**Kick-off: FPV racing quadcopter, 250 class**

A distributor that supplies FPV racing clubs and flying schools wants a ready-to-fly quadcopter. Learners will crash it, instructors will repair it at the field, and everybody will carry it in a bag. We plan 5,000 a year. It is a middle-priced product, so cost matters, but not ahead of a season's life.

**Flight**
- 250 mm between diagonally opposite rotor axes, as the class asks.
- Flying mass of 750 g at most, with its battery.
- 0.14 h (just over 8 minutes) of flight at a mean load of 160 W.
- Full thrust at least twice the weight.
- Air at 10 to 40 °C. Dry weather only.

**Handling**
- Packed with its propellers and antenna on, it fits a case pocket of 320 x 170 x 160 mm.
- The pilot tilts the camera in flight, from 10 degrees down to 40 degrees up.
- Its belly clears the ground by 10 mm.
- Take a hard landing as 10 g on any two corners, either way up.
- The battery is changed by hand, and can't go in the wrong way round.
- A broken arm is replaced at the field with hand tools. Clubs want few kinds of spares.
- An instructor can stop the motors by hand at the craft, even if the software hangs.
- The pilot can tell from its lights which way it points.

**It must work with**
- The clubs' chargers: three-cell 11.1 V lithium polymer, XT60 main connector, four-way JST XH balance connector.
- 5.8 GHz video goggles, through an antenna with an SMA connector.
- A 19 mm square camera with an M12 lens.
- Satellite positioning, for training flights.
- Micro USB, for firmware.

**Our shop**

We are a plastics moulder with light sheet work and hand assembly. We can't cut carbon-fibre laminate.

**Design reasoning**

**Getting a 250 into the pocket**

The case decides the layout. With 140 mm propellers and fixed arms the craft is 182 + 140 = 322 mm wide at the front, and the pocket is 170. The arms have to fold. If the front pair folds ahead and the rear pair aft, the blade tips reach 180 mm ahead of the centre and 178 behind: 358 mm, too long. So all four fold aft, the front arms by 120 degrees and the rear by 48. The rear blades then end 178 mm behind the centre and the nose 101 ahead, which makes 280 mm. The front blades stand 75 mm out on each side, so the width is 150. The price is a small ritual: before a front arm folds, its propeller is turned along it and the one behind is turned out of the way.

One arm serves all four corners, since clubs want few spares. The body's sides close toward the tail by 5.3 degrees and lean in by 6, so the hinge brackets take up the difference, and all four differ. That is four moulds for 20,000 brackets a year. Arms break more often, so they come first; the four brackets stay an open point.

**Sides**

A moulded tub would need a large tool, and one crack would scrap it. I use flat plates, routed. Carbon is out, so they are phenolic laminate, which is less stiff; I win stiffness back by depth. Each side has two 2 mm plates, 4 mm apart. Where spacers tie them together at the brackets, they are (8³ - 4³) / 4³ = 7 times as stiff in bending as one 4 mm plate.

The taper earns its keep at the canopy. Its tabs reach at most 1.8 mm into slots in the inner plates. When it slides 20 mm forward, each side has moved away by 20 x tan 5.3° = 1.9 mm and the tabs are free. The nose then locks the canopy with two screws from below.

An upside-down landing tries to spread the sides. At 750 g and 10 g, each of two corners takes 37 N. The motor stands 57 mm outboard of the side screws, and the sides can be tied together 29 mm above the deck: 37 x 57 / 29 = 73 N. Two stainless braces, 1.52 mm thick, hook behind the inner plates there, and the canopy's tabs keep them in.

**Hinge, lock and leg**

Three phase wires and a light lead must cross each hinge. Beside a through pin they would be pulled and slackened at every fold. So two M3 shoulder screws, one from above and one from below, enter brass inserts in the arm, and the 15 mm between them is left to the wires, which pass within 1.5 mm of the axis. An upside-down landing is the worst for them, with 37 N at the motor, 61.5 mm from the pivot. The shoulders are 26 mm apart, so each takes 37 x 61.5 / 26 = 88 N, or 9 MPa on a 4 x 2.5 mm bearing.

A slotted screw, 7 mm behind the pivot, locks the arm. Its 6 mm collar sinks 0.8 mm into a pocket; two turns at 0.5 mm pitch lift it 1 mm, clear of the rim. In flight it holds the motor's reaction, 0.048 N m / 7 mm = 7 N. In a crash the short lever tells: a sideways knock at the motor reaches the lock 61.5 / 7 = 8.8 times as large.

The legs hang from the arms and fold too. The foot stands 20 mm outboard of the leg's pivot, and the leg's shoulder bears on the arm at most 4.7 mm outboard of it, so the arm's floor sees at least 37 x 20 / 4.7 = 157 N. Two ribs run from wall to wall there. If the leg bears under the outer one, 2.8 mm outboard of the pivot, that rib takes 37 x 20 / 2.8 = 264 N, at about 71 MPa. The bare 1.8 mm floor, taken as a 5 mm strip, would see four times that.

Arms, legs, brackets, chassis and propellers are moulded in PA6-GF30. The covers are ASA, which stands sunlight, and the battery tray is flame-retardant PC-ABS.

**Thrust, current and minutes**

I estimate that the propeller needs up to 0.048 N m at 20,000 rpm, which is 100 W at the shaft. With half of that as useful induced power, a disc of 0.0153 m² gives about 4.5 N, and four give 18 N against 7.4 N of weight at the limit. A 127 mm propeller at the same speed gives (127/140)⁴ = 0.68 of this, 1.7 times the weight: too little. A 152 mm one asks for 1.5 times the torque. The 1806 motors, at 2,300 rpm/V, give 0.048 N m at 12 A, but only 0.035 lastingly, so full throttle is for bursts.

Four motors at 12 A make 48 A. The XT60 carries 60 and a 2.4 Ah, 35C pack gives 84. That pack holds 26.6 Wh; 0.14 h at 160 W takes 22.4 Wh and leaves 16%. Each 20 A speed controller has its own 15 A fuse and stands in a notch of the inner plate, open to the air.

**Battery, camera and stop**

A strap would be lighter than a tray, but the pilot would plug in by hand and leave a loop of cable near the propellers. The tray slides in from the rear on the chassis's lips and plugs itself in. The side play closes from 0.3 to 0.1 mm at the front, to line up the connector, and the tray stops 0.3 mm before the halves bottom. Keys under its flanges refuse it the wrong way round. A sprung latch drops behind it.

The servo would be simplest on the tilt axis. But the camera's bearings end 15.8 mm from the middle and the servo is 19 mm long: 34.8 mm, where the nose has less than 28 inside. It lies behind the camera and drives it by a 1 mm pushrod on equal 12 mm cranks. At 10 g, a 12 g camera with its mass 5 mm off the axis needs 0.006 N m; the servo gives 0.03 lastingly.

The satellite receiver and compass sit in a pod on a pedestal, 49 mm above the power board and its heavy currents. The antenna passes the rear propellers at about 13 mm, so a fork on the rear panel keeps it from swinging. Two red buttons clear a latch that gates the motors' pulses, without the processor. At the tail, whoever reached for them would put a hand between the running rear propellers. So one stands on the front of the pod's roof, 23 mm above the blades and 47 mm clear of their circles. The other lies in a well under the nose, 1.5 mm inside the skin; with the craft on its back it is 66 mm above the blades. Whichever way up the craft lies, one is pressed from above. Both are normally closed, each on its own two-core lead, so a lead that is torn or comes loose clears the latch too. At 20,000 rpm the motors shake the contacts every 3 ms, so the latch ignores breaks of less than 20 ms.

**Assembly and repair**

The power board, battery plug and speed controllers are soldered together on the bench and laid into the open chassis. Then come camera, servo, flight controller, latch and rear panel. Each side is built on its outer plate and screwed on, the braces are swung in, and the arms are plugged in while the top is open. Canopy, nose, antenna, propellers and battery follow. The nose's stop lead is plugged in before the canopy goes on: it is about 155 mm long, and with the nose held 60 mm ahead it has 129 mm to span. For a new arm, one undoes two shoulder screws and the lock, and parts the phase plugs and the light's plug inside the arm. A rear arm also carries an aerial wire in its clip.

**The brief, point by point**

- Rotor diagonal: met, 249.7 mm.
- Mass: 620 g estimated. The thick plates and wires may bring it near 670. Under 750 either way; to be weighed.
- Flight time: met on paper by a new pack, with 16% left; to be tested at 10 °C, and with a pack that has flown a season. If either gives less than 22.4 Wh, a larger pack and tray must be drawn.
- Thrust: about 2.4 times the weight at 750 g; to be tested.
- Temperature: motors and controllers to be tested at 40 °C.
- Packed size: met, 280 x 150 x 140 mm even with the legs standing.
- Camera: met, 13 degrees down to 47 up.
- Belly: met, 12.1 mm.
- Hard landing: the pieces worked out above hold. The leg's rib sees 71 MPa and the hinge's bearings 9, where moist PA6-GF30 bears about 100; the braces, pulled 2.7 mm off their middle, see about 76, and 304 steel yields at 205. The whole craft is to be tested. Upside down, the antenna, the pod and the propellers touch first and may break. The brief makes no exception for them, so upside down the need is missed as it stands, and I ask the buyer whether they may count as field spares in such a landing. The arm lock is the weak spot in a sideways crash: the knock that its collar and the pocket's rim can stand must be worked out before release.
- Battery by hand, one way round: met.
- Arm at the field, few spares: met for arms. Brackets come in four kinds and propellers in two hands. Whether clubs will stock four brackets is a question for the buyer; if not, they must be redrawn in fewer kinds.
- Stop by hand: met on paper, from above and clear of the blades whichever way up the craft lies; to be tested with the processor halted, and in flight for false stops.
- Lights: one on each arm and a strip on each side of the tail; to be judged in daylight. The colours that tell front from rear aren't in the model yet and must be set first.
- Connectors, camera and satellite positioning: met, but the balance lead to the charger needs an XH plug at both ends (it isn't in the model yet, and must be supplied with the craft), and the antenna must be unscrewed to reach the USB socket.
- A season's life: not shown. The hinge wires, the lock and the battery latch must first be cycled through a season's use.
- Cost: not costed; pieces, moulds and assembly are to be priced before release.

**To do next**

1. Get the buyer's answer on upside-down landings; the release waits for it. If it is no, the antenna, the pod and the propellers must first be kept from breaking in one, and nothing is drawn for that yet.

design.py (build123d, millimetres) builds the pieces and their assembly, and ends with product, the parts list, where each made piece names the folder of its shop programs. Its other words: bodies: what moves as one, the first standing still; joins: how the copies of a body hold; joints: a tree, each at 0 in the pose drawn; stops: copies that meet at the end of a range; loops: pins that close a linkage; springs: their two ends; cables: drawn only; order: each copy with the way it comes from, and how far; show: about six seconds of the product at work; yearly: how many are made in a year; spec: the ratings, loads, sizes and flows of such a product; drives: what moves each axis; balances: it walks, flies, swims or balances. Part 1 of 3:

FILE: design.py
"""Folding FPV racing quadcopter of the 250 class. The nose points to -y; +x is the craft's left."""
import functools
import math

from build123d import *


DRAFT, LEAST_DRAFT, SHUT_OFF = 1.0, 0.6, 3.5
PILOT, CLEAR, BOSS = 1.75, 2.4, 4.4  # for 2.2 mm thread-forming screws
PIN_SEAT, PIN_HOLE, LEG_HOLE, ROD_HOLE = 1.92, 2.05, 2.1, 1.05  # the knurl of a tilt pin stands 2.15 across
WALL, LEAD_IN = 1.5, 0.5
COVE, SMALL_COVE, ROOT_COVE = 0.8, 0.6, 0.4  # inside corners of the mouldings: half a wall, half a thin wall, and at the roots of ribs and bosses

# Sides: two plates each, which close toward the tail and lean in toward the top.
# Places on them are (aft, up); depth counts inward from the outer face.
SIDE_X, TAPER, LEAN = 35.7, 5.3, 6.0
PLATE, GAP = 2, 4
STACK = 2 * PLATE + GAP
OUTER_EDGE = [(-80, 65.5), (-61, 74.5), (-41, 80.2), (-20, 82.9), (0, 83.6), (32, 82.2), (64, 78.3)]
OUTER_REST = [(81, 40), (76, 27), (51, 22.5), (32, 20), (24, 28.5), (-14, 28.5), (-22, 22), (-56, 31), (-77, 52)]
INNER_EDGE = [(-83.3, 63), (-67, 73.2), (-48, 80.2), (-24, 84.4), (0, 85.9), (34, 85.8), (68, 83.6)]
NOTCH_HALF, NOTCH_TOP = 35.8, 63.8  # the inner plate leaves the speed controllers open to the air
INNER_REST = [(84, 46.2), (NOTCH_HALF, 46.2), (NOTCH_HALF, 59.5), (NOTCH_HALF - 6, NOTCH_TOP), (6 - NOTCH_HALF, NOTCH_TOP), (-NOTCH_HALF, 59.5), (-NOTCH_HALF, 46.2),
              (-41, 26), (-64, 32.5), (-81.5, 43)]
SIDE_SCREWS, SIDE_PILOT_DEPTH = [(-28.5, 40), (33, 40)], 10.5
DECK_TABS, DECK_TAB = (-15, 24), 4
CANOPY_TABS, CANOPY_TAB, CANOPY_TAB_Z, CANOPY_TAB_H = (-26, 44), 6, 72, 2
CANOPY_RUN, TAB_SLOT = 18, 2.6  # the slots in which the canopy slides home from the front
BRACE_SHEET, BRACE_NECK, BRACE_HOOK, BRACE_SLOT, BRACE_PLAY = 1.52, 3.5, (2.2, 1.8), 1.8, 0.1  # cross braces behind the tabs
BRACE_AFT, BRACE_Z = CANOPY_TAB / 2 + BRACE_NECK + 0.05, CANOPY_TAB_Z + (CANOPY_TAB_H - BRACE_SHEET) / 2
LIGHT_WINDOW, LIGHT_WINDOW_D, GUIDE_CONE = (63.6, 75), 5, 3.2
GUIDE_SHAPE = [(46, 77.6), (46, 81.2), (65.6, 78.7), (81.4, 46.5), (78, 45.2), (63, 75.5)]

# Arms: x along the arm from its pivot, z up from its underside.
ARM_Z, ARM_LENGTH, ARM_DEPTH, ARM_SWEEP = 42, 61.5, 23, 41.5
PIVOT = {"front": (45, -48.5), "rear": (39, 47)}
FOLD = {"front": 120, "rear": 48}
ARM_HALF, ARM_FLARE, ARM_WALL, ARM_RELIEF = 6.75, 0.04, 2.5, 1.2
ARM_PROFILE = [(-3, 0), (41, 0), (52.5, 21), (52.5, 35), (49.3, 35), (42.5, ARM_DEPTH), (-3, ARM_DEPTH)]
ARM_PANELS = [
    [(1, 11.5), (6.6, 20.8), (1, 20.8)],
    [(1, 2), (4.3, 2), (1, 7)],
    [(2, 9.8), (5.7, 4), (10.6, 13.6), (24.2, 13.6), (28.6, 20.8), (8.6, 20.8)],
    [(25.3, 11.5), (29.2, 2.2), (40, 2.2), (30.6, 20.2)],
    [(44.2, 22), (47.2, 14.6), (50.6, 21.5), (50.6, 33)],
]
ARM_WINDOWS = [
    [(6.6, 2.2), (27.2, 2.2), (23.3, 12), (11.6, 12)],
    [(32.3, 20.8), (41.3, 3.8), (45.9, 12.6), (42.6, 20.8)],
]
KNUCKLE, KNUCKLE_END, INSERT_HOLE, ARM_FLOOR, FLOOR_END = 4, 4, 4, 1.8, 41
LEG_RIBS, LEG_RIB, LEG_RIB_TOP = (35.8, 39.1), 1.8, 6
CROSS_X, CROSS_SPAN, CROSS_BAR = 16.5, 12, 1.5
FLOOR_OPENING = (6, 28)
SEAT_Z, SEAT_TOP, SEAT_START, SEAT_HALF = 22, 24.5, 45.5, 9.3
CUP_IN, CUP_OUT, CUP_TOP, CUP_HALF, CUP_TAB = 12.1, 13.8, 35, 8, (5, 1.6)
LOCK_RADIUS, TAIL_R = 7, 3.5
LENS_SCREW_X = 48
CLIP_AT, CLIP_BORE, CLIP_WALL, CLIP_LENGTH, MOTOR_PLUG = (19.5, 15.1), 6.85, 0.8, 6, (3.2, 18)
PHASES = [((CLIP_BORE - MOTOR_PLUG[0]) / 2 * math.cos(math.radians(a)), (CLIP_BORE - MOTOR_PLUG[0]) / 2 * math.sin(math.radians(a))) for a in (285, 165, 45)]  # the plugs in their clip
MOTOR_HOLES = [(r * math.cos(math.radians(a)), r * math.sin(math.radians(a))) for r, a in ((8, 45), (6, 135), (8, 225), (6, 315))]  # M2 on 16 and 12 mm

# Hinge brackets, in plan about the pivot, for the left side.
BRACKET_PLAN = {"front": [(-18, -11.2), (3.1, -10.4), (4.2, -1.6), (7.4, 2.6), (2.6, 8.8), (-6, 11), (-18, 11.5)],
                "rear": [(-18, -11.2), (2.8, -10.6), (8.6, -4.4), (0, 8), (-6, 9.4), (-18, 9.8)]}
BRACKET_INSIDE = {"front": (-9, 9.2, -6), "rear": (-9, 7.6, -7.5)}  # front wall, rear wall and its end
BRACKET_SCREWS = {"front": [(-56.5, 49.8), (-39.2, 49.8), (-56.5, 57.8)], "rear": [(39.6, 49.8), (54.5, 49.8), (54.5, 57.8)]}
BRACKET_PEGS, BRACKET_PEG = {"front": [(-54, 67.2), (-42, 40.2)], "rear": [(53, 67.2), (41, 40.2)]}, (2.25, 1.3)
WIRE_WINDOW = {"front": (-48.7, 57.4), "rear": (45, 57.4)}
WINDOW_SIZE, SLEEVE_BORE, SPACER_EYE = (9.6, 11.2, 3), (7, 8.6, 1.8), 5  # width, height and corner
BRACKET_BOTTOM, BRACKET_TOP, BRACKET_RECESS, LUG_GAP = -3.8, 26.5, 0.8, 0.2
PIVOT_HOLE, PIVOT_SHOULDER, PIVOT_HEAD = 4.2, (4, 3), (6, 1.7)
LOCK_SLOT, LOCK_RIM, LOCK_POCKET, BRACKET_PILOT_DEPTH = 3.2, 1.3, 6.1, 6.5
LOCK_HEAD, LOCK_HEAD_H, LOCK_COLLAR, LOCK_COLLAR_H, LOCK_LENGTH = 9, 2.5, 6, 2.8, 6.5
LOCK_THREAD, LOCK_PITCH, COIN_SLOT, COIN_SLOT_DEPTH = 3, 0.5, 2.2, 1.5
LOCK_FREE = 720  # two turns lift the collar out of its pocket

# Legs, about their pivot, as they stand.
LEG_PIVOT, LEG_SLOPE, LEG_FOLD = (36.3, -3.7), 49, {"front": 104, "rear": 111}
LEG_HALF, LEG_HUB, LUG_HALF, LUG_R, FOOT_HALF = 4.75, 3.5, 1.9, 3.3, 5.5
SOLE = -ARM_Z - LEG_PIVOT[1]
FOOT_SHAPE = [(16.5, SOLE), (22, SOLE), (33.8, -34.8), (35, -29.5), (21.5, -22), (17, -22.5), (13.8, -27.5)]
FOOT_POCKET = [(18.8, -35.6), (31.4, -32.6), (31.6, -30.8), (20.5, -25), (17.2, -28)]
LEG_GROOVES, GROOVE_START, GROOVE_PITCH = 6, 17.5, 2.3
FOOT_RIM, FOOT_HOLE, FOOT_HOLE_D = 1.3, (21, -29.5), 2

# Motors and propellers.
BELL_R, BELL_TOP, PROP_SEAT, HUB_R, HUB_H, PROP_SCREW_X = 11.5, 16, 19.9, 7.5, 4.4, 4.5
HUB_BORE, PROP_PLATE, PROP_PLATE_HOLE = 5.1, 1.21, 2.2
# radius, leading edge, trailing edge, height of mid chord, rise across the chord, thickness; 76 mm pitch
BLADE = [(5, 4.5, -4.5, 2.2, 1.8, 2.0), (8.5, 6, -6, 2.2, 3.0, 2.0), (13, 7.5, -7.9, 2.1, 5.4, 2.0), (19, 8.8, -9.1, 2.1, 7.6, 2.0),
         (25, 9.2, -8.7, 2.4, 7.6, 1.9), (32, 8.3, -7.8, 2.7, 5.8, 1.8), (40, 7.2, -6.9, 3.0, 4.1, 1.6), (50, 6.1, -5.8, 3.5, 2.8, 1.4),
         (59, 5.3, -4.7, 4.0, 2.0, 1.3), (65, 4.9, -4, 4.3, 1.6, 1.2), (68, 4.4, -3.6, 4.4, 1.3, 1.1), (69.7, 2.8, -3.4, 4.4, 1.0, 1.1)]
BLADE_CAMBER, BLADE_TAIL = 0.025, 0.3
AEROFOIL = [(0, 0), (0.03, 0.55), (0.12, 0.88), (0.3, 1), (0.55, 0.92), (0.8, 0.66), (1, 0)]  # share of the chord from the nose, and of the thickness

# Nose and canopy: y, half width, bottom, height of the widest line, top, fullness above and below it.
SEAM_Y = -45
NOSE = [(-101.3, 2.5, 40.5, 43.5, 47, 2, 2), (-100.2, 10.5, 30, 44, 56.5, 2.05, 2.25), (-97.8, 17.6, 24.5, 45, 64, 2.15, 2.45),
        (-94.6, 23.2, 21.3, 46, 70.2, 2.25, 2.55), (-90.8, 27, 19.4, 47, 74.7, 2.3, 2.6), (-86.5, 28.9, 18.3, 48, 77.3, 2.35, 2.6),
        (-81, 29.6, 17.4, 48.5, 78.6, 2.35, 2.6), (-73, 30.1, 16.3, 49, 79.7, 2.35, 2.6), (-64, 30.5, 15.3, 49.5, 80.8, 2.35, 2.6),
        (-55, 30.9, 14.4, 50, 81.9, 2.35, 2.6), (SEAM_Y, 31.2, 13.5, 50.5, 83.1, 2.35, 2.6)]
CANOPY = [(y, half, 20, 50.5, top, 2.35, 2.35) for y, half, top in ((SEAM_Y + 0.2, 31.2, 83.1), (-28, 33, 84.2), (-8, 35, 84.4), (15, 37, 83.9), (40, 38, 82.5), (67.5, 38, 79.8))]
FACE_TOP, FACE_CORNER, FACE_CHIN = 75.4, (26, 61), [(26, 39), (20.5, 32.6), (10, 29.4), (0, 28.8)]
FACE_BACK, FACE_DRAFT, FACE_SKIRT, FACE_SCREW_X, FACE_LUG = -86.5, 3, 1.2, 21, 1.6
LENS_SLOT = (17.6, 42.3, 72)  # width, bottom, top
CROWN, CROWN_STEP = (20.3, -81.5, -84.8, -57), 0.6  # half width, corner, bow, rear
NOSE_WINDOW = [(-81.7, 45), (-82.9, 60), (-71, 67), (-58, 73.2), (-40, 78.3), (-40, 27.5), (-60, 34), (-71, 38.5)]
TONGUE, TONGUE_HALF = [(SEAM_Y + y, z) for y, z in ((-3, 79.7), (2.4, 79.7), (2.6, 82.3), (0.2, 82.3), (0.2, 81.2), (-3, 80.9))], 4
NOSE_SCREW, NOSE_PAD_Z = (12.5, -53), 19.4

# Stop buttons: how far aft each stands, and the height of the face that its body bears on
POD_STOP, NOSE_STOP = (7, 109.7), (-74, 24)
STOP_PANEL, STOP_HOLE, STOP_WELL = 1.7, 7.2, 17  # thickness of their seats, hole for the M7 bush, width of the lower one's well

# Navigation pod.
POD_Z, POD_TOP, PEDESTAL_Z = 98.5, 112.5, 84.5
POD_BOTTOM_PLAN, POD_TOP_PLAN = (17.8, -1.6, -5, 15.6, 48.5), (15.4, 1.9, -1.2, 13.1, 46.5)  # front half width, corner, bow, rear half width, rear
PEDESTAL_FOOT_PLAN, PEDESTAL_HEAD_PLAN = (5.6, -8.3, 12), (8.2, -5.2, 13)  # half width, front, rear
POD_ROOF = [(-6, 111.7), (22, 111), (50, 107.8)]
POD_SCREWS = [(-10.7, 6.8), (10.7, 6.8), (0, 43.3)]
PEDESTAL_FLANGE = (0.8, 2.4)  # how far it stands out, and how deep it is
PEDESTAL_SCREWS, PEDESTAL_WIRE, PEDESTAL_SLOT = (-1.6, 8.8), 3.6, (8.2, 4)  # the slot passes a six-way JST SH plug
POD_FLOOR = 1.4

# Chassis and battery
DECK_Z, DECK_TOP, DECK_HALF, SKIRT_IN, SKIRT_CLOSE = 42.8, 44.6, 23.4, 21.8, 21.6
LIP_IN, LIP_Z, LIP_TOP, LIP_LENGTH, LIP_PLACES, RAIL_RAMP = 20.2, 37.7, 40.1, 12, (-18, 16, 52), (5, 1.5)
STACK_PITCH, POWER_BOARD_Z, STACK_SPACER = 30.5, 49, 9
STACK_HOLES = [(x * STACK_PITCH / 2, y * STACK_PITCH / 2) for x in (-1, 1) for y in (-1, 1)]
TRAY_FRONT, TRAY_REAR, TRAY_Z, TRAY_TOP, TRAY_HALF, TRAY_WALL, TRAY_FACE = -44.5, 74.6, 13.3, 42.5, 19.3, 1.2, 1.6
TRAY_RIBS, TRAY_RIB_PITCH, TRAY_FLANGE, TRAY_KEY, FLANGE_BEVEL = 15, 7.7, 21.5, (65, 72), 0.5
PACK, PACK_Y, PACK_PLAY, BULKHEAD_TOP, TRAY_WEB, POCKET_CORNER = (34, 105, 25), 19.6, 1, 40.6, 1.7, 1
XT60, XT60_LENGTHS, XT60_FLANGE, XT60_SCREW_X, XT60_Z = (15.6, 8.1), (15.5, 8), (27, 2.5), 10.25, 38.15
SOCKET_BACK = TRAY_FRONT + TRAY_FACE + 0.1 + XT60_FLANGE[1]
SOCKET_Y = SOCKET_BACK - XT60_LENGTHS[1]
PLUG_Y = SOCKET_Y - 0.3  # the tray stops on the chassis first
PLUG_BACK, PLUG_PILOT_DEPTH = PLUG_Y - XT60_LENGTHS[0], 6
BALANCE, BALANCE_STRIP = (12.4, 7, 5.75), (16.4, 1.6)  # JST XH, four ways
SOCKET_SEAT = XT60_Z - XT60[1] / 2
BALANCE_SEAT, BALANCE_BACK = SOCKET_SEAT - BALANCE[2] - 0.1, TRAY_FRONT + 0.3 + BALANCE[1]
LATCH_AT, LATCH_SWING, LATCH_HALF, LATCH_PADDLE, LATCH_TRUNNION = (81, 46.3), 25, 4, 8.5, 2.95
LATCH_SOLE = [(y, (y * math.sin(math.radians(LATCH_SWING)) + DECK_TOP - LATCH_AT[1]) / math.cos(math.radians(LATCH_SWING))) for y in (2, 4.2, 8.5)]  # lies on the deck when open
SPRING_SEAT, SPRING_D, SPRING_WIRE, SPRING_COILS, SPRING_FITTED, SPRING_FREE = (-6.3, -0.7), 4.4, 0.45, 4, 7, 9.1
LATCH_SHAPE = [(-4.8, -5.2), (-4.2, -5.2), (-2.3, -3.3), (-2.3, -1.3), (0, -1.45), LATCH_SOLE[0], LATCH_SOLE[2], (8.5, 3.6), (2.5, 3.6), (-1, 1.6),
               (-3.6, 0.3), (-3.9, SPRING_SEAT[1]), (-9.3, SPRING_SEAT[1]), (-9.3, -1.7), (-6.8, -1.7)]
SPRING_Y, SPRING_TOP = LATCH_AT[0] + SPRING_SEAT[0], LATCH_AT[1] + SPRING_SEAT[1] + SPRING_FITTED

# Rear panel
PANEL_TOP, PANEL_FOOT, PANEL_THICK = (67.4, 78.3), (80.4, 47.9), 1.7
PANEL_SCREW, PANEL_SCREW_Z, PANEL_PILOT_DEPTH, PANEL_TOE, PANEL_PLAY = (11.2, 78.5), 46, 5.4, 84, 0.5
PANEL_TAB_AT, PANEL_TAB, PANEL_TAB_PLAY = (66.3, 71.3), (3.2, 1.8, 1.6), 0.25  # length, thickness, and reach into the inner plate
SMA_Z, SMA_Y, SMA_RECESS, SMA_RECESS_WALL = 60, (73, 75), 12.4, 1.4  # the recess takes an 8 mm socket wrench
TAIL_BOARD_Y, TAIL_BOARD, TAIL_BOARD_Z = 61.6, (26, 16, 1.0), 68.9
TAIL_SCREW, USB_Z = (8.3, 73.7), 71.8
USB_OPENING = (11, 8.8)  # for the 10.6 x 8.5 mm overmould of a USB Micro-B plug
ANTENNA_Y, ANTENNA_LEAN = 85.5, 8
FORK_HALF, FORK_GAP, FORK_Z = 5.8, 5.8, (65.2, 67.3)

# Camera drive
TILT_AT, TILT_RANGE = (-84, 53), (-13, 47)
SERVO_AT, SERVO_LUGS, SERVO_FACE, SERVO_POST = (-57, 59.5), (-7, 18), 6, 5.5
CRANK, CRANK_ANGLE = 12, 12
CRANK_PIN = (-CRANK * math.sin(math.radians(CRANK_ANGLE)), CRANK * math.cos(math.radians(CRANK_ANGLE)))
CRADLE_IN, CRADLE_OUT, CAMERA_BACK, CAMERA_SCREW_X = 9.7, 12, 8, 6.2
CHEEK_IN, CHEEK_OUT, CRANK_SINK = 12.2, 15.8, 3.6
ROD_D, ROD_BEND, ROD_X, ROD_HOOKS, ROD_TAIL = 1, 2, -7.9, (-13.6, -2.4), 4.2
ROD_SPAN = math.dist(TILT_AT, SERVO_AT)

# Boards
POWER_BOARD, POWER_BOARD_Y = (38, 58, 1.6), -6
FLIGHT_BOARD, GROMMET_HOLE = (37, 42, 1.2), 3.6
FLIGHT_BOARD_Z = POWER_BOARD_Z + POWER_BOARD[2] + STACK_SPACER + 1
LIGHT_BOARD, LIGHT_BOARD_X, LIGHT_PLUG = (14, 9.6, 0.8), -2, (-5.7, 1.1)
ESC, ESC_AT, ESC_V, ESC_DEPTH = (24, 12, 4.2), {"front": -17.5, "rear": 17}, 56.5, 6.8
ESC_POSTS, ESC_POST, ESC_POST_TOP = (-27, -8, 7.2, 26.5), 3.8, 61
RECEIVER_AT, VTX_Y = (-3, 72.5), 44
SUPPLY_PADS, SUPPLY_HOLE = [(-3.8, -30.5), (3.8, -30.5)], 3
ESC_MIDDLE, ESC_ROW = -1.2, 2.3  # between the front and rear controllers, and from there to the pads of each
ESC_PADS, ESC_HOLE = (14.2, 8.8), 1.6  # plus and minus
SIGNAL_PLUG_X = 15.2
POWER_PLUGS = {"flight controller": (-4.5, 19.6), "video": (4.5, 19.6)}
FLIGHT_PLUGS = {"servo": (0, -17.6), "front lights": (8, -17.6), "power": (0, 17.6), "rear lights": (8, 17.6), "satellite": (-5.5, 11.3), "tail": (5.5, 11.3), "radio": (9.7, -10.2),
                "nose stop": (-9.7, -10.2), "pod stop": (-9.7, -4.2)}


# ---------------------------------------------------------------- helpers

def outline(points, radius=0.0):
    """A flat polygon, its corners rounded."""
    points = list(points)
    if sum(a[0] * b[1] - b[0] * a[1] for a, b in zip(points, points[1:] + points[:1])) < 0:
        points.reverse()
    with BuildSketch() as sketch:
        Polygon(*points, align=None)
        if radius:
            fillet(sketch.vertices(), radius)
    return sketch.sketch


def both_sides(half):
    """The whole of an outline that is symmetric about x = 0."""
    return list(half) + [(-x, y) for x, y in reversed(half) if x]


def oblong(x0, x1, y0, y1, radius=0.0):
    return outline([(x0, y0), (x1, y0), (x1, y1), (x0, y1)], radius)


def block(x0, x1, y0, y1, z0, z1):
    return Solid.make_box(abs(x1 - x0), abs(y1 - y0), abs(z1 - z0), Plane((min(x0, x1), min(y0, y1), min(z0, z1))))


def peg(at, way, d, length, draft=0.0):
    """A round pin or boss that starts at a point and narrows by its draft."""
    plane = Plane(at, z_dir=way)
    if not draft:
        return Solid.make_cylinder(d / 2, length, plane)
    return Solid.make_cone(d / 2, d / 2 - rise(length, draft), length, plane)


def rise(run, degrees):
    return run * math.tan(math.radians(degrees))


def level(z):
    return Plane.XY.offset(z)


def across(y):
    """The x-z plane at y; it extrudes toward -y."""
    return Plane.XZ.offset(-y)


def turned(points, degrees):
    c, s = math.cos(math.radians(degrees)), math.sin(math.radians(degrees))
    return [(x * c - y * s, x * s + y * c) for x, y in points]


def side(hand, depth=0.0):
    """The plane of the left (1) or right (-1) side at a depth. x runs aft, y up, and z toward the craft's left."""
    taper, lean = math.tan(math.radians(TAPER)), math.tan(math.radians(LEAN))
    return Plane((hand * SIDE_X, 0, 0), x_dir=(-hand * taper, 1, 0), z_dir=(1, hand * taper, hand * lean)).offset(-hand * depth)


def outward(hand):
    return side(hand).z_dir * hand


def on_side(hand, place, depth):
    return side(hand, depth).from_local_coords(place)


def side_x(y, z, depth):
    """How far from the middle a side's layer lies."""
    return SIDE_X - rise(y, TAPER) - rise(z, LEAN) - depth / side(1).z_dir.X


def beyond_side(hand, depth):
    """All that lies outside the side at a depth."""
    return Solid.extrude((side(hand, depth) * oblong(-150, 150, -50, 150)).face(), outward(hand) * 60)


def pointing(at, way):
    """The place of a screw whose head bears at a point and faces that way."""
    return Location(Plane(at, z_dir=way))


def oval(y, half, bottom, widest, top, above, below):
    """A section of the nose or canopy."""
    points = []
    for k in range(24):
        c, s = math.cos(math.pi * (k - 6) / 12), math.sin(math.pi * (k - 6) / 12)
        fullness, high = (above, top - widest) if s > 0 else (below, widest - bottom)
        r = (abs(c) ** fullness + abs(s) ** fullness) ** (-1 / fullness)
        points.append(Vector(half * r * c, y, widest + high * r * s))
    return Wire([Edge.make_spline(points, periodic=True, parameters=list(range(25)))])


@functools.cache
def nose_body(inset=0.0):
    """The solid nose, or the room that lies a distance inside its skin and runs out at the rear."""
    rows = []
    for k, (y, half, bottom, widest, top, *fullness) in enumerate(NOSE):
        a, b = NOSE[max(k - 1, 0)], NOSE[min(k + 1, len(NOSE) - 1)]
        slope = math.atan2(b[1] - a[1], b[0] - a[0])
        step = inset * math.cos(slope)
        rows.append(oval(y + inset * (math.sin(slope) if b is not NOSE[k] else 0.6), half - step, bottom + step, widest, top - step, *fullness))
    return Solid.make_loft(rows)


@functools.cache
def canopy_body(inset=0.0):
    """The solid under the canopy, or the room inside it, which runs out at both ends."""
    ends = {0: -inset, len(CANOPY) - 1: inset}
    return Solid.make_loft([oval(y + ends.get(k, 0), half - inset, bottom + inset, widest, top - inset, *fullness)
                            for k, (y, half, bottom, widest, top, *fullness) in enumerate(CANOPY)])


# ---------------------------------------------------------------- body

def plate_shape(edge, rest):
    with BuildSketch() as sketch:
        with BuildLine():
            for a, b, c in zip(edge[::2], edge[1::2], edge[2::2]):
                ThreePointArc(a, b, c)
            Polyline(edge[-1], *rest, edge[0])
        make_face()
        sharp = rest + [edge[0], edge[-1]]
        fillet([v for v in sketch.vertices() if any(math.dist((v.X, v.Y), p) < 0.01 for p in sharp)], 1.7)
    return sketch.sketch


def bracket_holes():
    return BRACKET_SCREWS["front"] + BRACKET_SCREWS["rear"]


def make_outer_plate():
    with BuildPart() as part:
        extrude(plate_shape(OUTER_EDGE, OUTER_REST), PLATE, dir=(0, 0, 1))
        with BuildSketch():
            with Locations(*SIDE_SCREWS, *bracket_holes(), *BRACKET_PEGS["front"], *BRACKET_PEGS["rear"]):
                Circle(CLEAR / 2)
            with Locations(*WIRE_WINDOW.values()):
                RectangleRounded(*WINDOW_SIZE)
            with Locations(*[(y + 0.6, DECK_TOP - 0.6) for y in DECK_TABS]):
                RectangleRounded(DECK_TAB + 1.6, 2.3, 0.85)
        extrude(amount=PLATE, mode=Mode.SUBTRACT)
    return part.part


def tab_slot(y):
    """The canopy's tab slides along it; the cross brace lies in its narrow end."""
    z = CANOPY_TAB_Z + CANOPY_TAB_H / 2
    u, v, _ = side(1).to_local_coords(Vector(side_x(y, z, STACK - PLATE / 2), y, z))
    steps = [(-CANOPY_RUN, TAB_SLOT), (CANOPY_TAB / 2, TAB_SLOT), (CANOPY_TAB / 2 + 2, BRACE_SLOT), (BRACE_AFT + 0.8, BRACE_SLOT)]
    return outline([(u + aft, v + way * height / 2) for way in (1, -1) for aft, height in steps[::way]], 0.85)


def panel_slot():
    """Takes a tab of the rear panel."""
    (y, z), (length, thick, _) = PANEL_TAB_AT, PANEL_TAB
    u, v, _ = side(1).to_local_coords(Vector(side_x(y, z, STACK - LEAD_IN), y, z))
    with BuildSketch() as sketch:
        with Locations((u, v)):
            SlotOverall(length + 2 * PANEL_TAB_PLAY, thick + 2 * PANEL_TAB_PLAY)
    return sketch.sketch


def make_inner_plate():
    with BuildPart() as part:
        extrude(plate_shape(INNER_EDGE, INNER_REST), PLATE, dir=(0, 0, 1))
        with BuildSketch():
            with Locations(*bracket_holes()):
                Circle(CLEAR / 2)
            with Locations(LIGHT_WINDOW):
                Circle(LIGHT_WINDOW_D / 2)
            with Locations(*WIRE_WINDOW.values()):
                RectangleRounded(*WINDOW_SIZE)
            add([*[tab_slot(y) for y in CANOPY_TABS], panel_slot()])
        extrude(amount=PLATE, mode=Mode.SUBTRACT)
    return part.part


def brace_span(y):
    """How far from the middle a brace's hooks bear."""
    return side_x(y + BRACE_AFT, BRACE_Z, PLATE + GAP) + BRACE_PLAY


def make_brace(y):
    """Hooks behind both inner plates, so that a knock on an arm can't spread the sides. The canopy's tabs keep it in."""
    x, (reach, hook) = brace_span(y), BRACE_HOOK
    with BuildPart() as part:
        extrude(outline(both_sides([(x, 0), (x, hook), (x + reach, hook), (x + reach, -0.8), (x + 0.2, -BRACE_NECK)]), 0.3), BRACE_SHEET)
    return part.part


def make_front_brace():
    return make_brace(CANOPY_TABS[0])


def make_rear_brace():
    return make_brace(CANOPY_TABS[1])


def spacer(end):
    """Eyes that space the plates at a bracket's screws, on a sleeve that lines the wires' window. Its spigots locate it in both plates."""
    centre, (width, height, corner) = Vector(WIRE_WINDOW[end]), WINDOW_SIZE
    with BuildPart() as part:
        with BuildSketch():
            with Locations(centre):
                RectangleRounded(width + 1.2, height + 1.2, corner + 0.6)
            for place in BRACKET_SCREWS[end]:
                SlotCenterPoint((centre + Vector(place)) / 2, place, SPACER_EYE - 1.2)
            with Locations(*BRACKET_SCREWS[end]):
                Circle(SPACER_EYE / 2)
                Circle(CLEAR / 2, mode=Mode.SUBTRACT)
        extrude(amount=GAP / 2, both=True)
        ring = lambda z, width, height, corner: Pos(*WIRE_WINDOW[end], z) * oblong(-width / 2, width / 2, -height / 2, height / 2, corner)
        for way in (1, -1):
            loft([ring(way * z, width - 2 * play, height - 2 * play, corner - play) for z, play in ((GAP / 2, 0.08), (STACK / 2, 0.2))])
            loft([ring(way * z, *[size + flare for size in SLEEVE_BORE]) for z, flare in ((0, 0), (STACK / 2, 0.15))], mode=Mode.SUBTRACT)
    return part.part


def make_front_spacer():
    return spacer("front")


def make_light_guide():
    """Opal, and one with the rear spacer."""
    (x, low), (_, high) = BRACKET_SCREWS["rear"][1:]
    with BuildPart() as part:
        with BuildSketch():
            add(outline(GUIDE_SHAPE, 0.8))
            add(oblong(x + CLEAR / 2 + 0.3, GUIDE_SHAPE[4][0] - 1.2, low - 1, low + 1))
            with Locations(LIGHT_WINDOW):
                Circle(LIGHT_WINDOW_D / 2 + 0.5)
        extrude(amount=GAP / 2, both=True)
        add(spacer("rear"))
        # The lamp shines through the inner plate on to a 90 degree cone, which turns its light along both legs
        for way in (1, -1):
            add(peg((*LIGHT_WINDOW, way * GAP / 2), (0, 0, -way), GUIDE_CONE, GUIDE_CONE / 2 - 0.2, 45), mode=Mode.SUBTRACT)
    return part.part


def lip_windows():
    """The room over each lip, whose walls lean where the mould's halves shut on each other. The lip's rear end is a ramp, which lifts the tray's flange."""
    (run, drop), end = RAIL_RAMP, LIP_LENGTH / 2 + 0.1
    low, top = LIP_TOP - drop, DECK_TOP + 1
    flare = rise(top - low, SHUT_OFF)
    along = outline([(-end, LIP_TOP), (end - run, LIP_TOP), (end, low), (end + flare, top), (-end - flare, top)])
    section = lambda hand: outline([(hand * x, z) for x, z in ((LIP_IN - 0.1, low - 0.1), (SKIRT_IN + 0.1, low - 0.1), (SKIRT_IN + 0.1, top), (LIP_IN - 0.1 - flare, top))])
    return [Solid.extrude((Pos(0, y, 0) * (Plane.YZ * along)).face(), (hand * 30, 0, 0)) & Solid.extrude((across(y + 10) * section(hand)).face(), (0, -20, 0))
            for hand in (1, -1) for y in LIP_PLACES]


def plug_pilot(hand):
    return peg((hand * XT60_SCREW_X, PLUG_BACK + XT60_FLANGE[1], XT60_Z), (0, 1, 0), PILOT, PLUG_PILOT_DEPTH)


def panel_screw_seat(hand):
    return peg((hand * PANEL_SCREW[0], PANEL_SCREW[1], PANEL_SCREW_Z), (0, 0, -1), 4.6, 4, -DRAFT)


def coved(shape, z, radius=COVE):
    """A post, boss or rib that stands on the level z or hangs from it, with a cove all round its root."""
    ground = block(-100, 100, -150, 150, z, z + math.copysign(1, z - shape.center().Z))
    whole = (shape + ground).solid()
    root = whole.faces().filter_by_position(Axis.Z, z - 0.01, z + 0.01).sort_by(SortBy.AREA)[-1].inner_wires().edges()
    return whole.fillet(radius, root) - ground


def drawn_from(z, sketch, height, draft):
    """A post or rib that rises from the level z, or hangs from it if its height is negative."""
    return extrude(level(z) * sketch, height, taper=draft, mode=Mode.PRIVATE).solid()


def moulded_chassis():
    up, down = (0, 0, 1), (0, 0, -1)
    with BuildPart() as part:
        # The left half of the deck, with a wing that bears on the outer plate. The coves of what stands on it end at its rim.
        plan = outline([(0, -68), (17, -68), (DECK_HALF, -56), (DECK_HALF, -36), (40, -34), (40, 35.5), (DECK_HALF - 0.6, 37), (DECK_HALF - 0.6, 62), (16, 80), (14.8, 84.5),
                        (9, 89), (5, 90.3), (0, 90.3)])
        extrude(level(DECK_Z) * plan, DECK_TOP - DECK_Z)
        within_rim = extrude(level(DECK_Z) * plan, 4, both=True, mode=Mode.PRIVATE)
        # Skirt and lips: the rail of the battery tray. It closes in at the front, to line up the XT60 pair.
        rail = outline([(DECK_HALF, -36), (DECK_HALF, 59), (SKIRT_IN, 59), (SKIRT_IN, -24.5), (SKIRT_CLOSE, -27.5), (SKIRT_CLOSE, -36)])
        skirt = drawn_from(DECK_Z, rail, LIP_Z - DECK_Z, LEAST_DRAFT)
        add([skirt, coved(skirt, DECK_Z) & within_rim])
        add(block(SKIRT_IN, DECK_HALF, 36, 59, DECK_Z, DECK_TOP))
        add([block(LIP_IN, SKIRT_IN + 0.5, y - LIP_LENGTH / 2, y + LIP_LENGTH / 2, LIP_Z, LIP_TOP) for y in LIP_PLACES])
        # Ears for the side screws.
        for place in SIDE_SCREWS:
            y = on_side(1, place, PLATE + 2).Y
            add(coved(drawn_from(DECK_Z, oblong(SKIRT_IN + 0.05, 40, y - BOSS / 2, y + BOSS / 2), -6, DRAFT), DECK_Z))
        add(beyond_side(1, PLATE), mode=Mode.SUBTRACT)
        add([block(DECK_HALF, on_side(1, (y, DECK_TOP), 0.1).X, y - DECK_TAB / 2, y + DECK_TAB / 2, DECK_Z, DECK_TOP) for y in DECK_TABS])
        # Posts of the speed controllers, in the inner plate's notch.
        for place in ESC_POSTS:
            y = on_side(1, (place, ESC_V), ESC_DEPTH).Y
            foot = oblong(side_x(y, ESC_POST_TOP, ESC_DEPTH) - 1.6, 32, y - ESC_POST / 2, y + ESC_POST / 2)
            add(coved(drawn_from(DECK_TOP, foot, ESC_POST_TOP - DECK_TOP, LEAST_DRAFT) - beyond_side(1, ESC_DEPTH), DECK_TOP))
        # Cheek that carries the camera.
        y, z = TILT_AT
        profile = [(y - 5, DECK_Z), (y - 5, z + 1), (y - 2, z + 4), (y + 2, z + 4), (-68, 50), (-56, 50), (-56, DECK_Z)]
        cheek = drawn_from(DECK_Z, oblong(CHEEK_IN, CHEEK_OUT, y - 4, -57), 15, DRAFT) & Solid.extrude((Plane.YZ * outline(profile)).face(), (20, 0, 0))
        add([cheek, coved(cheek.split(level(DECK_TOP)), DECK_TOP) & within_rim])
        add(peg((11, y, z), (1, 0, 0), PIN_SEAT, 6), mode=Mode.SUBTRACT)
        # The post that the nose is screwed to. Ahead of it is the boss of the XT60 plug, behind it the rib that stops the tray.
        x, y = NOSE_SCREW
        add(coved(peg((x, y, DECK_Z), down, BOSS + 0.7, DECK_Z - NOSE_PAD_Z, 0.8), DECK_Z))
        boss = oblong(XT60[0] / 2 + 0.15, XT60_SCREW_X + 2.1, PLUG_BACK + XT60_FLANGE[1], y)
        add(coved(drawn_from(DECK_Z, boss, XT60_Z - BOSS / 2 - DECK_Z, LEAST_DRAFT), DECK_Z, ROOT_COVE))
        add(block(0, XT60[0] / 2 + 0.5, -58, -53.5, XT60_Z + XT60[1] / 2, DECK_Z))
        add(coved(drawn_from(DECK_Z, oblong(x - 1, x + 1, y, TRAY_FRONT), -9, LEAST_DRAFT), DECK_Z, ROOT_COVE))
        add([plug_pilot(1), peg((x, y, NOSE_PAD_Z), up, PILOT, 6), peg((x, y, DECK_TOP), down, 2.5, 17, 0.8)], mode=Mode.SUBTRACT)
        # Bed of the latch's trunnion, and boss of the rear panel.
        y, z = LATCH_AT
        extrude(level(DECK_TOP) * oblong(LATCH_HALF + 0.2, 9.3, y - 3.2, y + 3.2), PANEL_FOOT[1] - DECK_TOP, taper=DRAFT)
        add(coved(peg((*PANEL_SCREW, DECK_TOP), up, 6.8, PANEL_FOOT[1] - DECK_TOP, DRAFT), DECK_TOP))
        extrude(level(z - 1.6) * oblong(LATCH_HALF, 7.75, y - 1.6, y + 1.6), 4, taper=-DRAFT, mode=Mode.SUBTRACT)
        add(panel_screw_seat(1), mode=Mode.SUBTRACT)
        add(peg((*PANEL_SCREW, PANEL_SCREW_Z), up, CLEAR, 3), mode=Mode.SUBTRACT)
        # Bosses of the board stack, on the 30.5 mm square.
        for x, y in STACK_HOLES[2:]:
            add(coved(peg((x, y, DECK_TOP), up, BOSS + 0.4, POWER_BOARD_Z - DECK_TOP, DRAFT), DECK_TOP))
            add(peg((x, y, DECK_Z), up, PILOT, 8), mode=Mode.SUBTRACT)
        mirror(about=Plane.YZ)
        add(lip_windows(), mode=Mode.SUBTRACT)
        # Posts of the servo.
        for lug in SERVO_LUGS:
            y = SERVO_AT[0] + lug
            foot = oblong(SERVO_FACE - 0.15, SERVO_FACE + SERVO_POST, y - 2.5, y + 2.5)
            add(coved(drawn_from(DECK_TOP, foot, SERVO_AT[1] + 2.6 - DECK_TOP, LEAST_DRAFT), DECK_TOP) - peg((SERVO_FACE - 1, y, SERVO_AT[1]), (1, 0, 0), PILOT, SERVO_POST + 2))
        # Windows: supply wires, air, video switches, latch hook.
        for window in ((-5.7, 5.7, -70, -60), (-10, 10, -28, 20), (-8, 8, VTX_Y - 6, VTX_Y + 6)):
            extrude(level(DECK_Z) * oblong(*window, 1), DECK_TOP - DECK_Z + COVE, mode=Mode.SUBTRACT)
        extrude(level(DECK_Z) * oblong(-LATCH_HALF - 0.4, LATCH_HALF + 0.4, 73.5, 79.2, 1), DECK_TOP - DECK_Z, mode=Mode.SUBTRACT)
    return part.part


def make_chassis():
    """The moulding, with the pilot holes of the side screws drilled square to the sides."""
    with BuildPart() as part:
        add(moulded_chassis())
        add([peg(on_side(hand, place, 0), -outward(hand), PILOT, SIDE_PILOT_DEPTH) for hand in (1, -1) for place in SIDE_SCREWS], mode=Mode.SUBTRACT)
    return part.part


def face_outline(y, margin):
    x, z = FACE_CORNER[0] + margin, FACE_CORNER[1]
    chin = both_sides([(u + margin * u / FACE_CORNER[0], v - margin * math.sqrt(1 - (u / FACE_CORNER[0]) ** 2)) for u, v in FACE_CHIN])
    with BuildSketch(across(y)) as sketch:
        with BuildLine():
            ThreePointArc((-x, z), (0, FACE_TOP + margin), (x, z))
            Line((x, z), chin[0])
            Spline(*chin)
            Line(chin[-1], (-x, z))
        make_face()
    return sketch.sketch.wire()


def face_opening(margin=0.0):
    """The outline of the face, drawn along y through the dome with its draft."""
    return Solid.make_loft([face_outline(FACE_BACK - ahead, margin + rise(ahead, FACE_DRAFT)) for ahead in (0, 20)], ruled=True)


def nose_window(hand):
    return Solid.extrude((Plane.YZ.offset(hand * 15) * outline(NOSE_WINDOW)).face(), (hand * 60, 0, 0))


def crown():
    """The raised panel on top of the nose."""
    half, corner, bow, rear = CROWN
    with BuildSketch(level(65)) as plan:
        with BuildLine():
            ThreePointArc((-half, corner), (0, bow), (half, corner))
            Polyline((half, corner), (half, rear), (-half, rear), (-half, corner))
        make_face()
        fillet(plan.vertices().group_by(Axis.Y)[0], 4)
        fillet(plan.vertices().group_by(Axis.Y)[-1], 1.2)
    return Solid.extrude(plan.sketch.face(), (0, 0, 25)) & nose_body().moved(Pos(0, 0, CROWN_STEP))


def nose_pads():
    """Lugs for the face, and pads for the screws from below"""
    x, y = NOSE_SCREW
    pads = []
    for hand in (1, -1):
        pads.append(Solid.extrude_taper((across(FACE_BACK + FACE_LUG) * oblong(hand * (FACE_SCREW_X - 3), hand * 32, TILT_AT[1] - 3, TILT_AT[1] + 3)).face(), (0, -6, 0), -DRAFT))
        end = across(y + 3.6) * oblong(hand * (x - 3.3), hand * (x + 3.3), 10, NOSE_PAD_Z - rise(3.6, LEAST_DRAFT))
        pads.append(Solid.extrude_taper(end.face(), (0, -38, 0), -LEAST_DRAFT))
    # Roof and walls of the stop button's well
    y, z = NOSE_STOP
    half = STOP_WELL / 2 + STOP_PANEL
    plan = outline(both_sides([(half, y + half), (half + 0.4, y - 30)]))
    pads.append(Solid.extrude((level(10) * plan).face(), (0, 0, z - 10)))
    return [pad & nose_body(WALL / 2) for pad in pads]


def screw_seat(hand):
    return peg((hand * NOSE_SCREW[0], NOSE_SCREW[1], NOSE_PAD_Z - WALL), (0, 0, -1), 4.8, 6, -DRAFT)


def make_nose():
    with BuildPart() as part:
        add(nose_body())
        add(crown())
        add(nose_body(WALL), mode=Mode.SUBTRACT)
        add(nose_pads())
        add(face_opening(0.1), mode=Mode.SUBTRACT)
        for hand in (1, -1):
            add(nose_window(hand), mode=Mode.SUBTRACT)
            add(peg((hand * FACE_SCREW_X, FACE_BACK, TILT_AT[1]), (0, 1, 0), CLEAR, FACE_LUG), mode=Mode.SUBTRACT)
            x, y = NOSE_SCREW
            add(screw_seat(hand), mode=Mode.SUBTRACT)
            add(peg((hand * x, y, NOSE_PAD_Z + 0.1), (0, 0, -1), CLEAR, WALL + 0.1), mode=Mode.SUBTRACT)
        # The well of the lower stop button runs out ahead.
        y, z = NOSE_STOP
        reach = lambda down: STOP_WELL / 2 + rise(down, DRAFT)
        loft([level(z - STOP_PANEL - down) * oblong(-reach(down), reach(down), y - 40, y + reach(down), 3) for down in (12, 0)], mode=Mode.SUBTRACT)
        add(peg((0, y, z + 1), (0, 0, -1), STOP_HOLE, 4), mode=Mode.SUBTRACT)
    return part.part


def lens_slot():
    width, bottom, top = LENS_SLOT
    return Solid.extrude((across(-88) * oblong(-width / 2, width / 2, bottom, top, 7)).face(), (0, -15, 0))


def make_nose_face():
    with BuildPart() as part:
        add(nose_body() & face_opening())
        # A skirt runs back from its rim into the nose
        inside = Solid.make_loft([face_outline(FACE_BACK - ahead, -FACE_SKIRT - rise(ahead, LEAST_DRAFT)) for ahead in (-1, 20)], ruled=True)
        room = (nose_body(WALL) & inside).solid()
        add(room.fillet(COVE, room.edges() - room.faces().sort_by(Axis.Y)[-1].edges()), mode=Mode.SUBTRACT)
        add(lens_slot(), mode=Mode.SUBTRACT)
        for hand in (1, -1):
            at = (hand * FACE_SCREW_X, FACE_BACK, TILT_AT[1])
            add(peg(at, (0, -1, 0), BOSS, 12, -DRAFT) & nose_body(WALL / 2))
            fillet(part.edges(Select.NEW), ROOT_COVE)
            add(peg(at, (0, -1, 0), PILOT, 5.6), mode=Mode.SUBTRACT)
    return part.part


def make_canopy():
    with BuildPart() as part:
        add(canopy_body() & block(-30, 30, -50, 70, 66, 90))
        add(canopy_body(WALL), mode=Mode.SUBTRACT)
        for hand in (1, -1):
            for y in CANOPY_TABS:
                x = side_x(y, CANOPY_TAB_Z, STACK)
                root = Solid.extrude_taper((level(86) * oblong(hand * (x - 2.9), hand * 30, y - CANOPY_TAB / 2 - 0.2, y + CANOPY_TAB / 2 + 0.2)).face(), (0, 0, CANOPY_TAB_Z - 86), DRAFT)
                add(root & canopy_body(WALL / 2))
            add(beyond_side(hand, STACK + 0.05), mode=Mode.SUBTRACT)
            for y in CANOPY_TABS:
                x = side_x(y, CANOPY_TAB_Z + CANOPY_TAB_H, STACK)
                add(block(hand * (x - WALL), hand * (x + WALL), y - CANOPY_TAB / 2 + 0.1, y + CANOPY_TAB / 2 - 0.1, CANOPY_TAB_Z, CANOPY_TAB_Z + CANOPY_TAB_H))
        # Tongue under the nose
        extrude(Plane.YZ.offset(-TONGUE_HALF) * outline(TONGUE), 2 * TONGUE_HALF)
        # Seat of the pedestal
        extrude(level(PEDESTAL_Z - 2.4) * oblong(-5.2, 5.2, -8, 11.6, 1), 2.4)
        with BuildSketch(level(PEDESTAL_Z)):
            with Locations(*[(0, y) for y in PEDESTAL_SCREWS]):
                Circle(CLEAR / 2)
            with Locations((0, PEDESTAL_WIRE)):
                RectangleRounded(*PEDESTAL_SLOT, 0.8)
        extrude(amount=-4, mode=Mode.SUBTRACT)
    return part.part


def panel_y(z):
    """The outer face of the rear panel at a height."""
    return PANEL_FOOT[0] + (PANEL_TOP[0] - PANEL_FOOT[0]) * (z - PANEL_FOOT[1]) / (PANEL_TOP[1] - PANEL_FOOT[1])


def make_rear_panel():
    aft, foot = (0, 1, 0), PANEL_FOOT[1]
    with BuildPart() as part:
        extrude(Plane.YZ * outline([PANEL_FOOT, PANEL_TOP, (PANEL_TOP[0] - PANEL_THICK, PANEL_TOP[1]), (PANEL_FOOT[0] - PANEL_THICK, foot)]), 20, both=True)
        # Its foot shuts the latch's trunnions in their beds. Screws from below go into the two bosses.
        loft([across(y) * oblong(-half, half, foot, foot + WALL + rise(PANEL_TOE - y, DRAFT)) for y, half in ((PANEL_FOOT[0] - 1.2, 14), (PANEL_TOE, 13.8))])
        x, y = PANEL_SCREW
        for hand in (1, -1):
            extrude(across(y) * oblong(hand * (x - 2.4), hand * (x + 2.4), foot - 1, foot + PANEL_PILOT_DEPTH + 1.3), 2.4, both=True, taper=DRAFT)
            add(beyond_side(hand, STACK + PANEL_PLAY), mode=Mode.SUBTRACT)
            add(peg((hand * x, y, foot), (0, 0, 1), PILOT, PANEL_PILOT_DEPTH), mode=Mode.SUBTRACT)
        add(block(-20, 20, 70, 90, foot - 2, foot), mode=Mode.SUBTRACT)
        extrude(level(foot) * outline(both_sides([(LATCH_HALF + 0.3, 72), (LATCH_HALF + 0.6, 90)])), WALL + 0.3, mode=Mode.SUBTRACT)
        # Flat seat of the SMA jack: 6.5 mm hole for 1/4-36, and a pocket that keeps its 8 mm hexagon from turning.
        front, rear = SMA_Y
        inside = Solid.extrude((Plane.YZ.offset(-9) * outline([(panel_y(52) - 0.8, 52), (panel_y(68) - 0.8, 68), (60, 68), (60, 52)])).face(), (18, 0, 0))
        add(peg((0, rear, SMA_Z), (0, -1, 0), 12.6, rear - front))
        add(peg((0, front, SMA_Z), aft, SMA_RECESS + 2 * SMA_RECESS_WALL, 7, -DRAFT) & inside)
        add(peg((0, front, SMA_Z), (0, -1, 0), 12.6, 2.6, DRAFT))
        # A fork holds the antenna's foot, so that it can't swing into the propellers.
        low, high = FORK_Z
        root, middle = panel_y(high) - 0.3, ANTENNA_Y - rise(high - SMA_Z, ANTENNA_LEAN)
        extrude(across(root) * oblong(-FORK_HALF, FORK_HALF, low, high), middle + 2.5 - root, dir=aft, taper=LEAST_DRAFT)
        with BuildSketch(level(low - 1)):
            with Locations((0, middle - 0.2)):
                Circle(FORK_GAP / 2)
            add(outline(both_sides([(FORK_GAP / 2, middle - 0.2), (FORK_GAP / 2 + 0.1, middle + 1.5), (FORK_GAP / 2 + 0.1 + LEAD_IN, middle + 2.6)])))
        extrude(amount=high - low + 2, mode=Mode.SUBTRACT)
        with BuildSketch(Plane((0, front, SMA_Z), z_dir=aft)):
            RegularPolygon(8.15 / 2, 6, major_radius=False)
        extrude(amount=-4, taper=-DRAFT, mode=Mode.SUBTRACT)
        add(peg((0, front, SMA_Z), aft, 6.5, 3), mode=Mode.SUBTRACT)
        # Seat of the latch's spring.
        extrude(across(SPRING_Y + 2.6) * oblong(-3.4, 3.4, SPRING_TOP - 0.8, SPRING_TOP + 1.6), 5.8, taper=DRAFT)
        add(peg((0, SPRING_Y, SPRING_TOP), (0, 0, -1), SPRING_D + 0.4, 3), mode=Mode.SUBTRACT)
        # Room for the wrench on the jack's nut, all the way under the fork.
        add(peg((0, rear, SMA_Z), aft, SMA_RECESS, 15, -LEAST_DRAFT), mode=Mode.SUBTRACT)
        # Bosses of the tail board.
        front_of_skin = Solid.extrude((Plane.YZ.offset(-16) * outline([(panel_y(62) - 0.8, 62), (panel_y(77) - 0.8, 77), (55, 77), (55, 62)])).face(), (32, 0, 0))
        for hand in (1, -1):
            at = (hand * TAIL_SCREW[0], TAIL_BOARD_Y, TAIL_SCREW[1])
            add(peg(at, aft, BOSS, 12, -DRAFT) & front_of_skin)
            add(peg(at, aft, PILOT, 6.1), mode=Mode.SUBTRACT)
        # Tabs in the inner plates hold its top against a push on the USB socket or the antenna. A rib ties each to the wall and to a boss.
        (y, z), (length, thick, reach) = PANEL_TAB_AT, PANEL_TAB
        start, tip = TAIL_SCREW[0] - 1, side_x(y, z, STACK - reach)
        for hand in (1, -1):
            rib = Solid.extrude_taper((across(y) * oblong(hand * start, hand * tip, z - thick / 2, z + thick / 2)).face(), (0, 6, 0), -DRAFT)
            add((rib & front_of_skin) - beyond_side(hand, STACK + PANEL_PLAY))
            with BuildSketch(Plane.YZ.offset(hand * start)):
                with Locations(PANEL_TAB_AT):
                    SlotOverall(length, thick)
            tab = extrude(amount=hand * (tip - start), mode=Mode.PRIVATE)
            add(tab.solid().chamfer(LEAD_IN, None, tab.faces().sort_by(Axis((0, 0, 0), (hand, 0, 0)))[-1].edges()))
        width, height = USB_OPENING
        extrude(across(74) * oblong(-width / 2, width / 2, USB_Z - height / 2, USB_Z + height / 2, SMALL_COVE), 10, mode=Mode.SUBTRACT)  # the plug goes in with the antenna unscrewed
        add(block(-20, 20, 60, 72, 75, 80) - peg((0, 59, PANEL_TOP[1] - 70.05), aft, 140, 14), mode=Mode.SUBTRACT)  # the canopy lies on this arch
        add(block(-20, 20, 60, 72, PANEL_TOP[1] - 0.6, 80), mode=Mode.SUBTRACT)  # room for the gate's mark
    return part.part


# ---------------------------------------------------------------- navigation pod

def pod_plan(plan, inset=0.0):
    front_half, corner, bow, rear_half, rear = plan
    with BuildSketch() as sketch:
        with BuildLine():
            a, b = (inset - front_half, corner + inset * 0.7), (front_half - inset, corner + inset * 0.7)
            ThreePointArc(a, (0, bow + inset), b)
            Polyline(b, (rear_half - inset, rear - inset), (inset - rear_half, rear - inset), a)
        make_face()
        fillet(sketch.vertices(), max(1.8 - inset, COVE + 0.2))
    return sketch.sketch

def pod_body(inset=0.0):
    with BuildPart() as part:
        loft([level(POD_Z) * pod_plan(POD_BOTTOM_PLAN, inset), level(POD_TOP) * pod_plan(POD_TOP_PLAN, inset)])
        with BuildSketch(Plane.YZ):
            with BuildLine():
                roof = [(y, z - inset) for y, z in POD_ROOF]
                ThreePointArc(*roof)
                Polyline(roof[2], (roof[2][0], 120), (roof[0][0], 120), roof[0])
            make_face()
        extrude(amount=25, both=True, mode=Mode.SUBTRACT)
        fillet(part.faces().sort_by(Axis.Z)[-1].edges(), COVE if inset else 0.9)
    return part.part


def make_pod_cap():
    with BuildPart() as part:
        add(pod_body())
        # Raised shield on the front, which runs on into the pedestal.
        shield = Solid.extrude((across(2) * outline(both_sides([(PEDESTAL_HEAD_PLAN[0] + PEDESTAL_FLANGE[0], POD_Z), (10.5, 105.7)]))).face(), (0, -12, 0))
        add(shield & pod_body().moved(Pos(0, -0.9, 0)))
        add(pod_body(WALL), mode=Mode.SUBTRACT)
        for x, y in POD_SCREWS:
            add(peg((x, y, POD_Z + POD_FLOOR), (0, 0, 1), BOSS, 12, -DRAFT) & pod_body(WALL / 2))
            if x:  # the rear boss stands in the wall's cove
                fillet(part.edges(Select.NEW), ROOT_COVE)
            add(peg((x, y, POD_Z + POD_FLOOR), (0, 0, 1), PILOT + 0.05, 10 if y < POD_ROOF[1][0] else 7.2, LEAST_DRAFT), mode=Mode.SUBTRACT)
        # Flat seat of the upper stop button.
        y, z = POD_STOP
        add(peg((0, y, z), (0, 0, 1), 11, 1.5))
        add([peg((0, y, z + STOP_PANEL), (0, 0, 1), 11.2, 2), peg((0, y, z - 1), (0, 0, 1), STOP_HOLE, 4)], mode=Mode.SUBTRACT)
    return part.part


def make_pod_base():
    (foot_half, foot_front, foot_rear), (head_half, head_front, head_rear) = PEDESTAL_FOOT_PLAN, PEDESTAL_HEAD_PLAN
    with BuildPart() as part:
        loft([level(PEDESTAL_Z) * oblong(-foot_half, foot_half, foot_front, foot_rear, 0.8), level(POD_Z) * oblong(-head_half, head_half, head_front, head_rear, 0.8)])
        proud, deep = PEDESTAL_FLANGE
        loft([level(z) * oblong(-half - proud, half + proud, front, front + deep, 0.7) for z, (half, front, _) in ((PEDESTAL_Z, PEDESTAL_FOOT_PLAN), (POD_Z, PEDESTAL_HEAD_PLAN))])
        extrude(level(POD_Z) * pod_plan(POD_BOTTOM_PLAN, WALL + 0.45), POD_FLOOR)
        floor = PEDESTAL_Z + WALL
        loft([level(floor) * oblong(WALL - foot_half, foot_half - WALL, -3.45, foot_rear - WALL, 0.8),
              level(POD_Z + POD_FLOOR) * oblong(WALL - head_half, head_half - WALL, -3.75, head_rear - WALL, 0.8)], mode=Mode.SUBTRACT)
        for y in PEDESTAL_SCREWS:
            add(peg((0, y, floor), (0, 0, 1), BOSS + 0.2, 5.8, DRAFT))
            add(peg((0, y, PEDESTAL_Z), (0, 0, 1), PILOT, 8), mode=Mode.SUBTRACT)
        with BuildSketch(level(PEDESTAL_Z)):
            with Locations((0, PEDESTAL_WIRE)):
                RectangleRounded(*PEDESTAL_SLOT, 0.8)
        extrude(amount=WALL, mode=Mode.SUBTRACT)
        # Pocket that thins the sloping front
        loft([level(PEDESTAL_Z + z) * oblong(-half, half, front, rear) for z, half, front, rear in ((0, 4.1, -7, -4.8), (4.5, 4, -6, -4.95))], mode=Mode.SUBTRACT)
        for x, y in POD_SCREWS:
            add(peg((x, y, POD_Z), (0, 0, 1), CLEAR, POD_FLOOR), mode=Mode.SUBTRACT)
    return part.part


# ---------------------------------------------------------------- arms

def tail_angle(end):
    """The direction from the pivot to the lock screw, with the left arm open."""
    return 180 + (ARM_SWEEP if end == "rear" else -ARM_SWEEP)


def pivot_place(end):
    return Pos(*PIVOT[end], ARM_Z)


def bracket_fork():
    """The room between a bracket's lugs."""
    jaws = [(x, z + way * (LUG_GAP + rise(x, LEAST_DRAFT))) for x, z, way in ((-19, 0, -1), (12, 0, -1), (12, ARM_DEPTH, 1), (-19, ARM_DEPTH, 1))]
    return Solid.extrude((across(15) * outline(jaws)).face(), (0, -30, 0))


def bracket_seats(end):
    """Where the screws enter a left bracket, about its pivot."""
    return [on_side(1, place, 0) - pivot_place(end).position for place in BRACKET_SCREWS[end]]


@functools.cache
def moulded_bracket(end):
    """A left hinge bracket, about its pivot."""
    here, (front, rear, reach), plan = pivot_place(end).inverse(), BRACKET_INSIDE[end], BRACKET_PLAN[end]
    with BuildPart() as part:
        extrude(level(BRACKET_BOTTOM) * outline(plan, 1), BRACKET_TOP - BRACKET_BOTTOM)
        # The fork: all between the lugs but a wall at the front and one at the rear.
        walls = [Solid.extrude((level(-2) * outline([(-20, -16), (-2.4, -16), (-2.4, front - 0.2), (-20, front)])).face(), (0, 0, 28))
                 - Solid.extrude((across(0) * outline([(-6.4, 18.6), (0, 18.4), (0, 27), (-6.4, 27)])).face(), (0, -17, 0)),
                 Solid.extrude((level(-2) * outline([(-20, 16), (reach, 16), (reach, rear + 0.2), (-20, rear)])).face(), (0, 0, 28))]
        add(bracket_fork() - walls[0] - walls[1], mode=Mode.SUBTRACT)
        for seat in bracket_seats(end):
            add(peg(seat + Vector(-2, 0.2, 0.2), (1, 0, 0), BOSS + 0.5, 7.3, DRAFT))
        # Sunken top with a rim.
        floor = BRACKET_TOP - BRACKET_RECESS
        top = Solid.extrude(Face((level(BRACKET_TOP) * outline(plan, 1.3)).face().outer_wire().offset_2d(-0.9)), (0, 0, -BRACKET_RECESS))
        add(top & here * beyond_side(1, -0.9), mode=Mode.SUBTRACT)
        # The slot of the lock screw has a rim too. At the open end the screw's collar goes down into a pocket in it, and locks the arm.
        track = Edge.make_circle(LOCK_RADIUS, start_angle=tail_angle(end) + 0.8, end_angle=tail_angle(end) + FOLD[end] - 0.8)
        pocket = turned([(LOCK_RADIUS, 0)], tail_angle(end))[0]
        with BuildSketch(level(floor)):
            SlotArc(track, LOCK_SLOT + 2 * LOCK_RIM)
            with Locations(pocket):
                Circle(LOCK_POCKET / 2 + 0.82)
        extrude(amount=BRACKET_RECESS)
        add(peg((*pocket, floor), (0, 0, 1), LOCK_POCKET, 1, -DRAFT), mode=Mode.SUBTRACT)
        with BuildSketch(level(ARM_DEPTH - 1)):
            SlotArc(track, LOCK_SLOT)
        extrude(amount=6, mode=Mode.SUBTRACT)
        # Bearings of the two shoulder screws.
        add(peg((0, 0, BRACKET_BOTTOM), (0, 0, 1), PIVOT_HOLE, 32), mode=Mode.SUBTRACT)
        add(peg((0, 0, LUG_GAP - PIVOT_SHOULDER[1]), (0, 0, -1), PIVOT_HEAD[0] + 0.4, 2), mode=Mode.SUBTRACT)
        add(here * beyond_side(1, 0), mode=Mode.INTERSECT)
        for place in BRACKET_PEGS[end]:
            add(here * peg(on_side(1, place, 0), -outward(1), *BRACKET_PEG, 10))
    return part.part


def make_bracket(end):
    """The moulding, with its pilot holes drilled square to the side."""
    with BuildPart() as part:
        add(moulded_bracket(end))
        add([peg(seat, outward(1), PILOT, BRACKET_PILOT_DEPTH) for seat in bracket_seats(end)], mode=Mode.SUBTRACT)
    return part.part


def make_front_left_bracket():
    return make_bracket("front")


def make_rear_left_bracket():
    return make_bracket("rear")


def make_front_right_bracket():
    return mirror(make_bracket("front"), Plane.YZ)
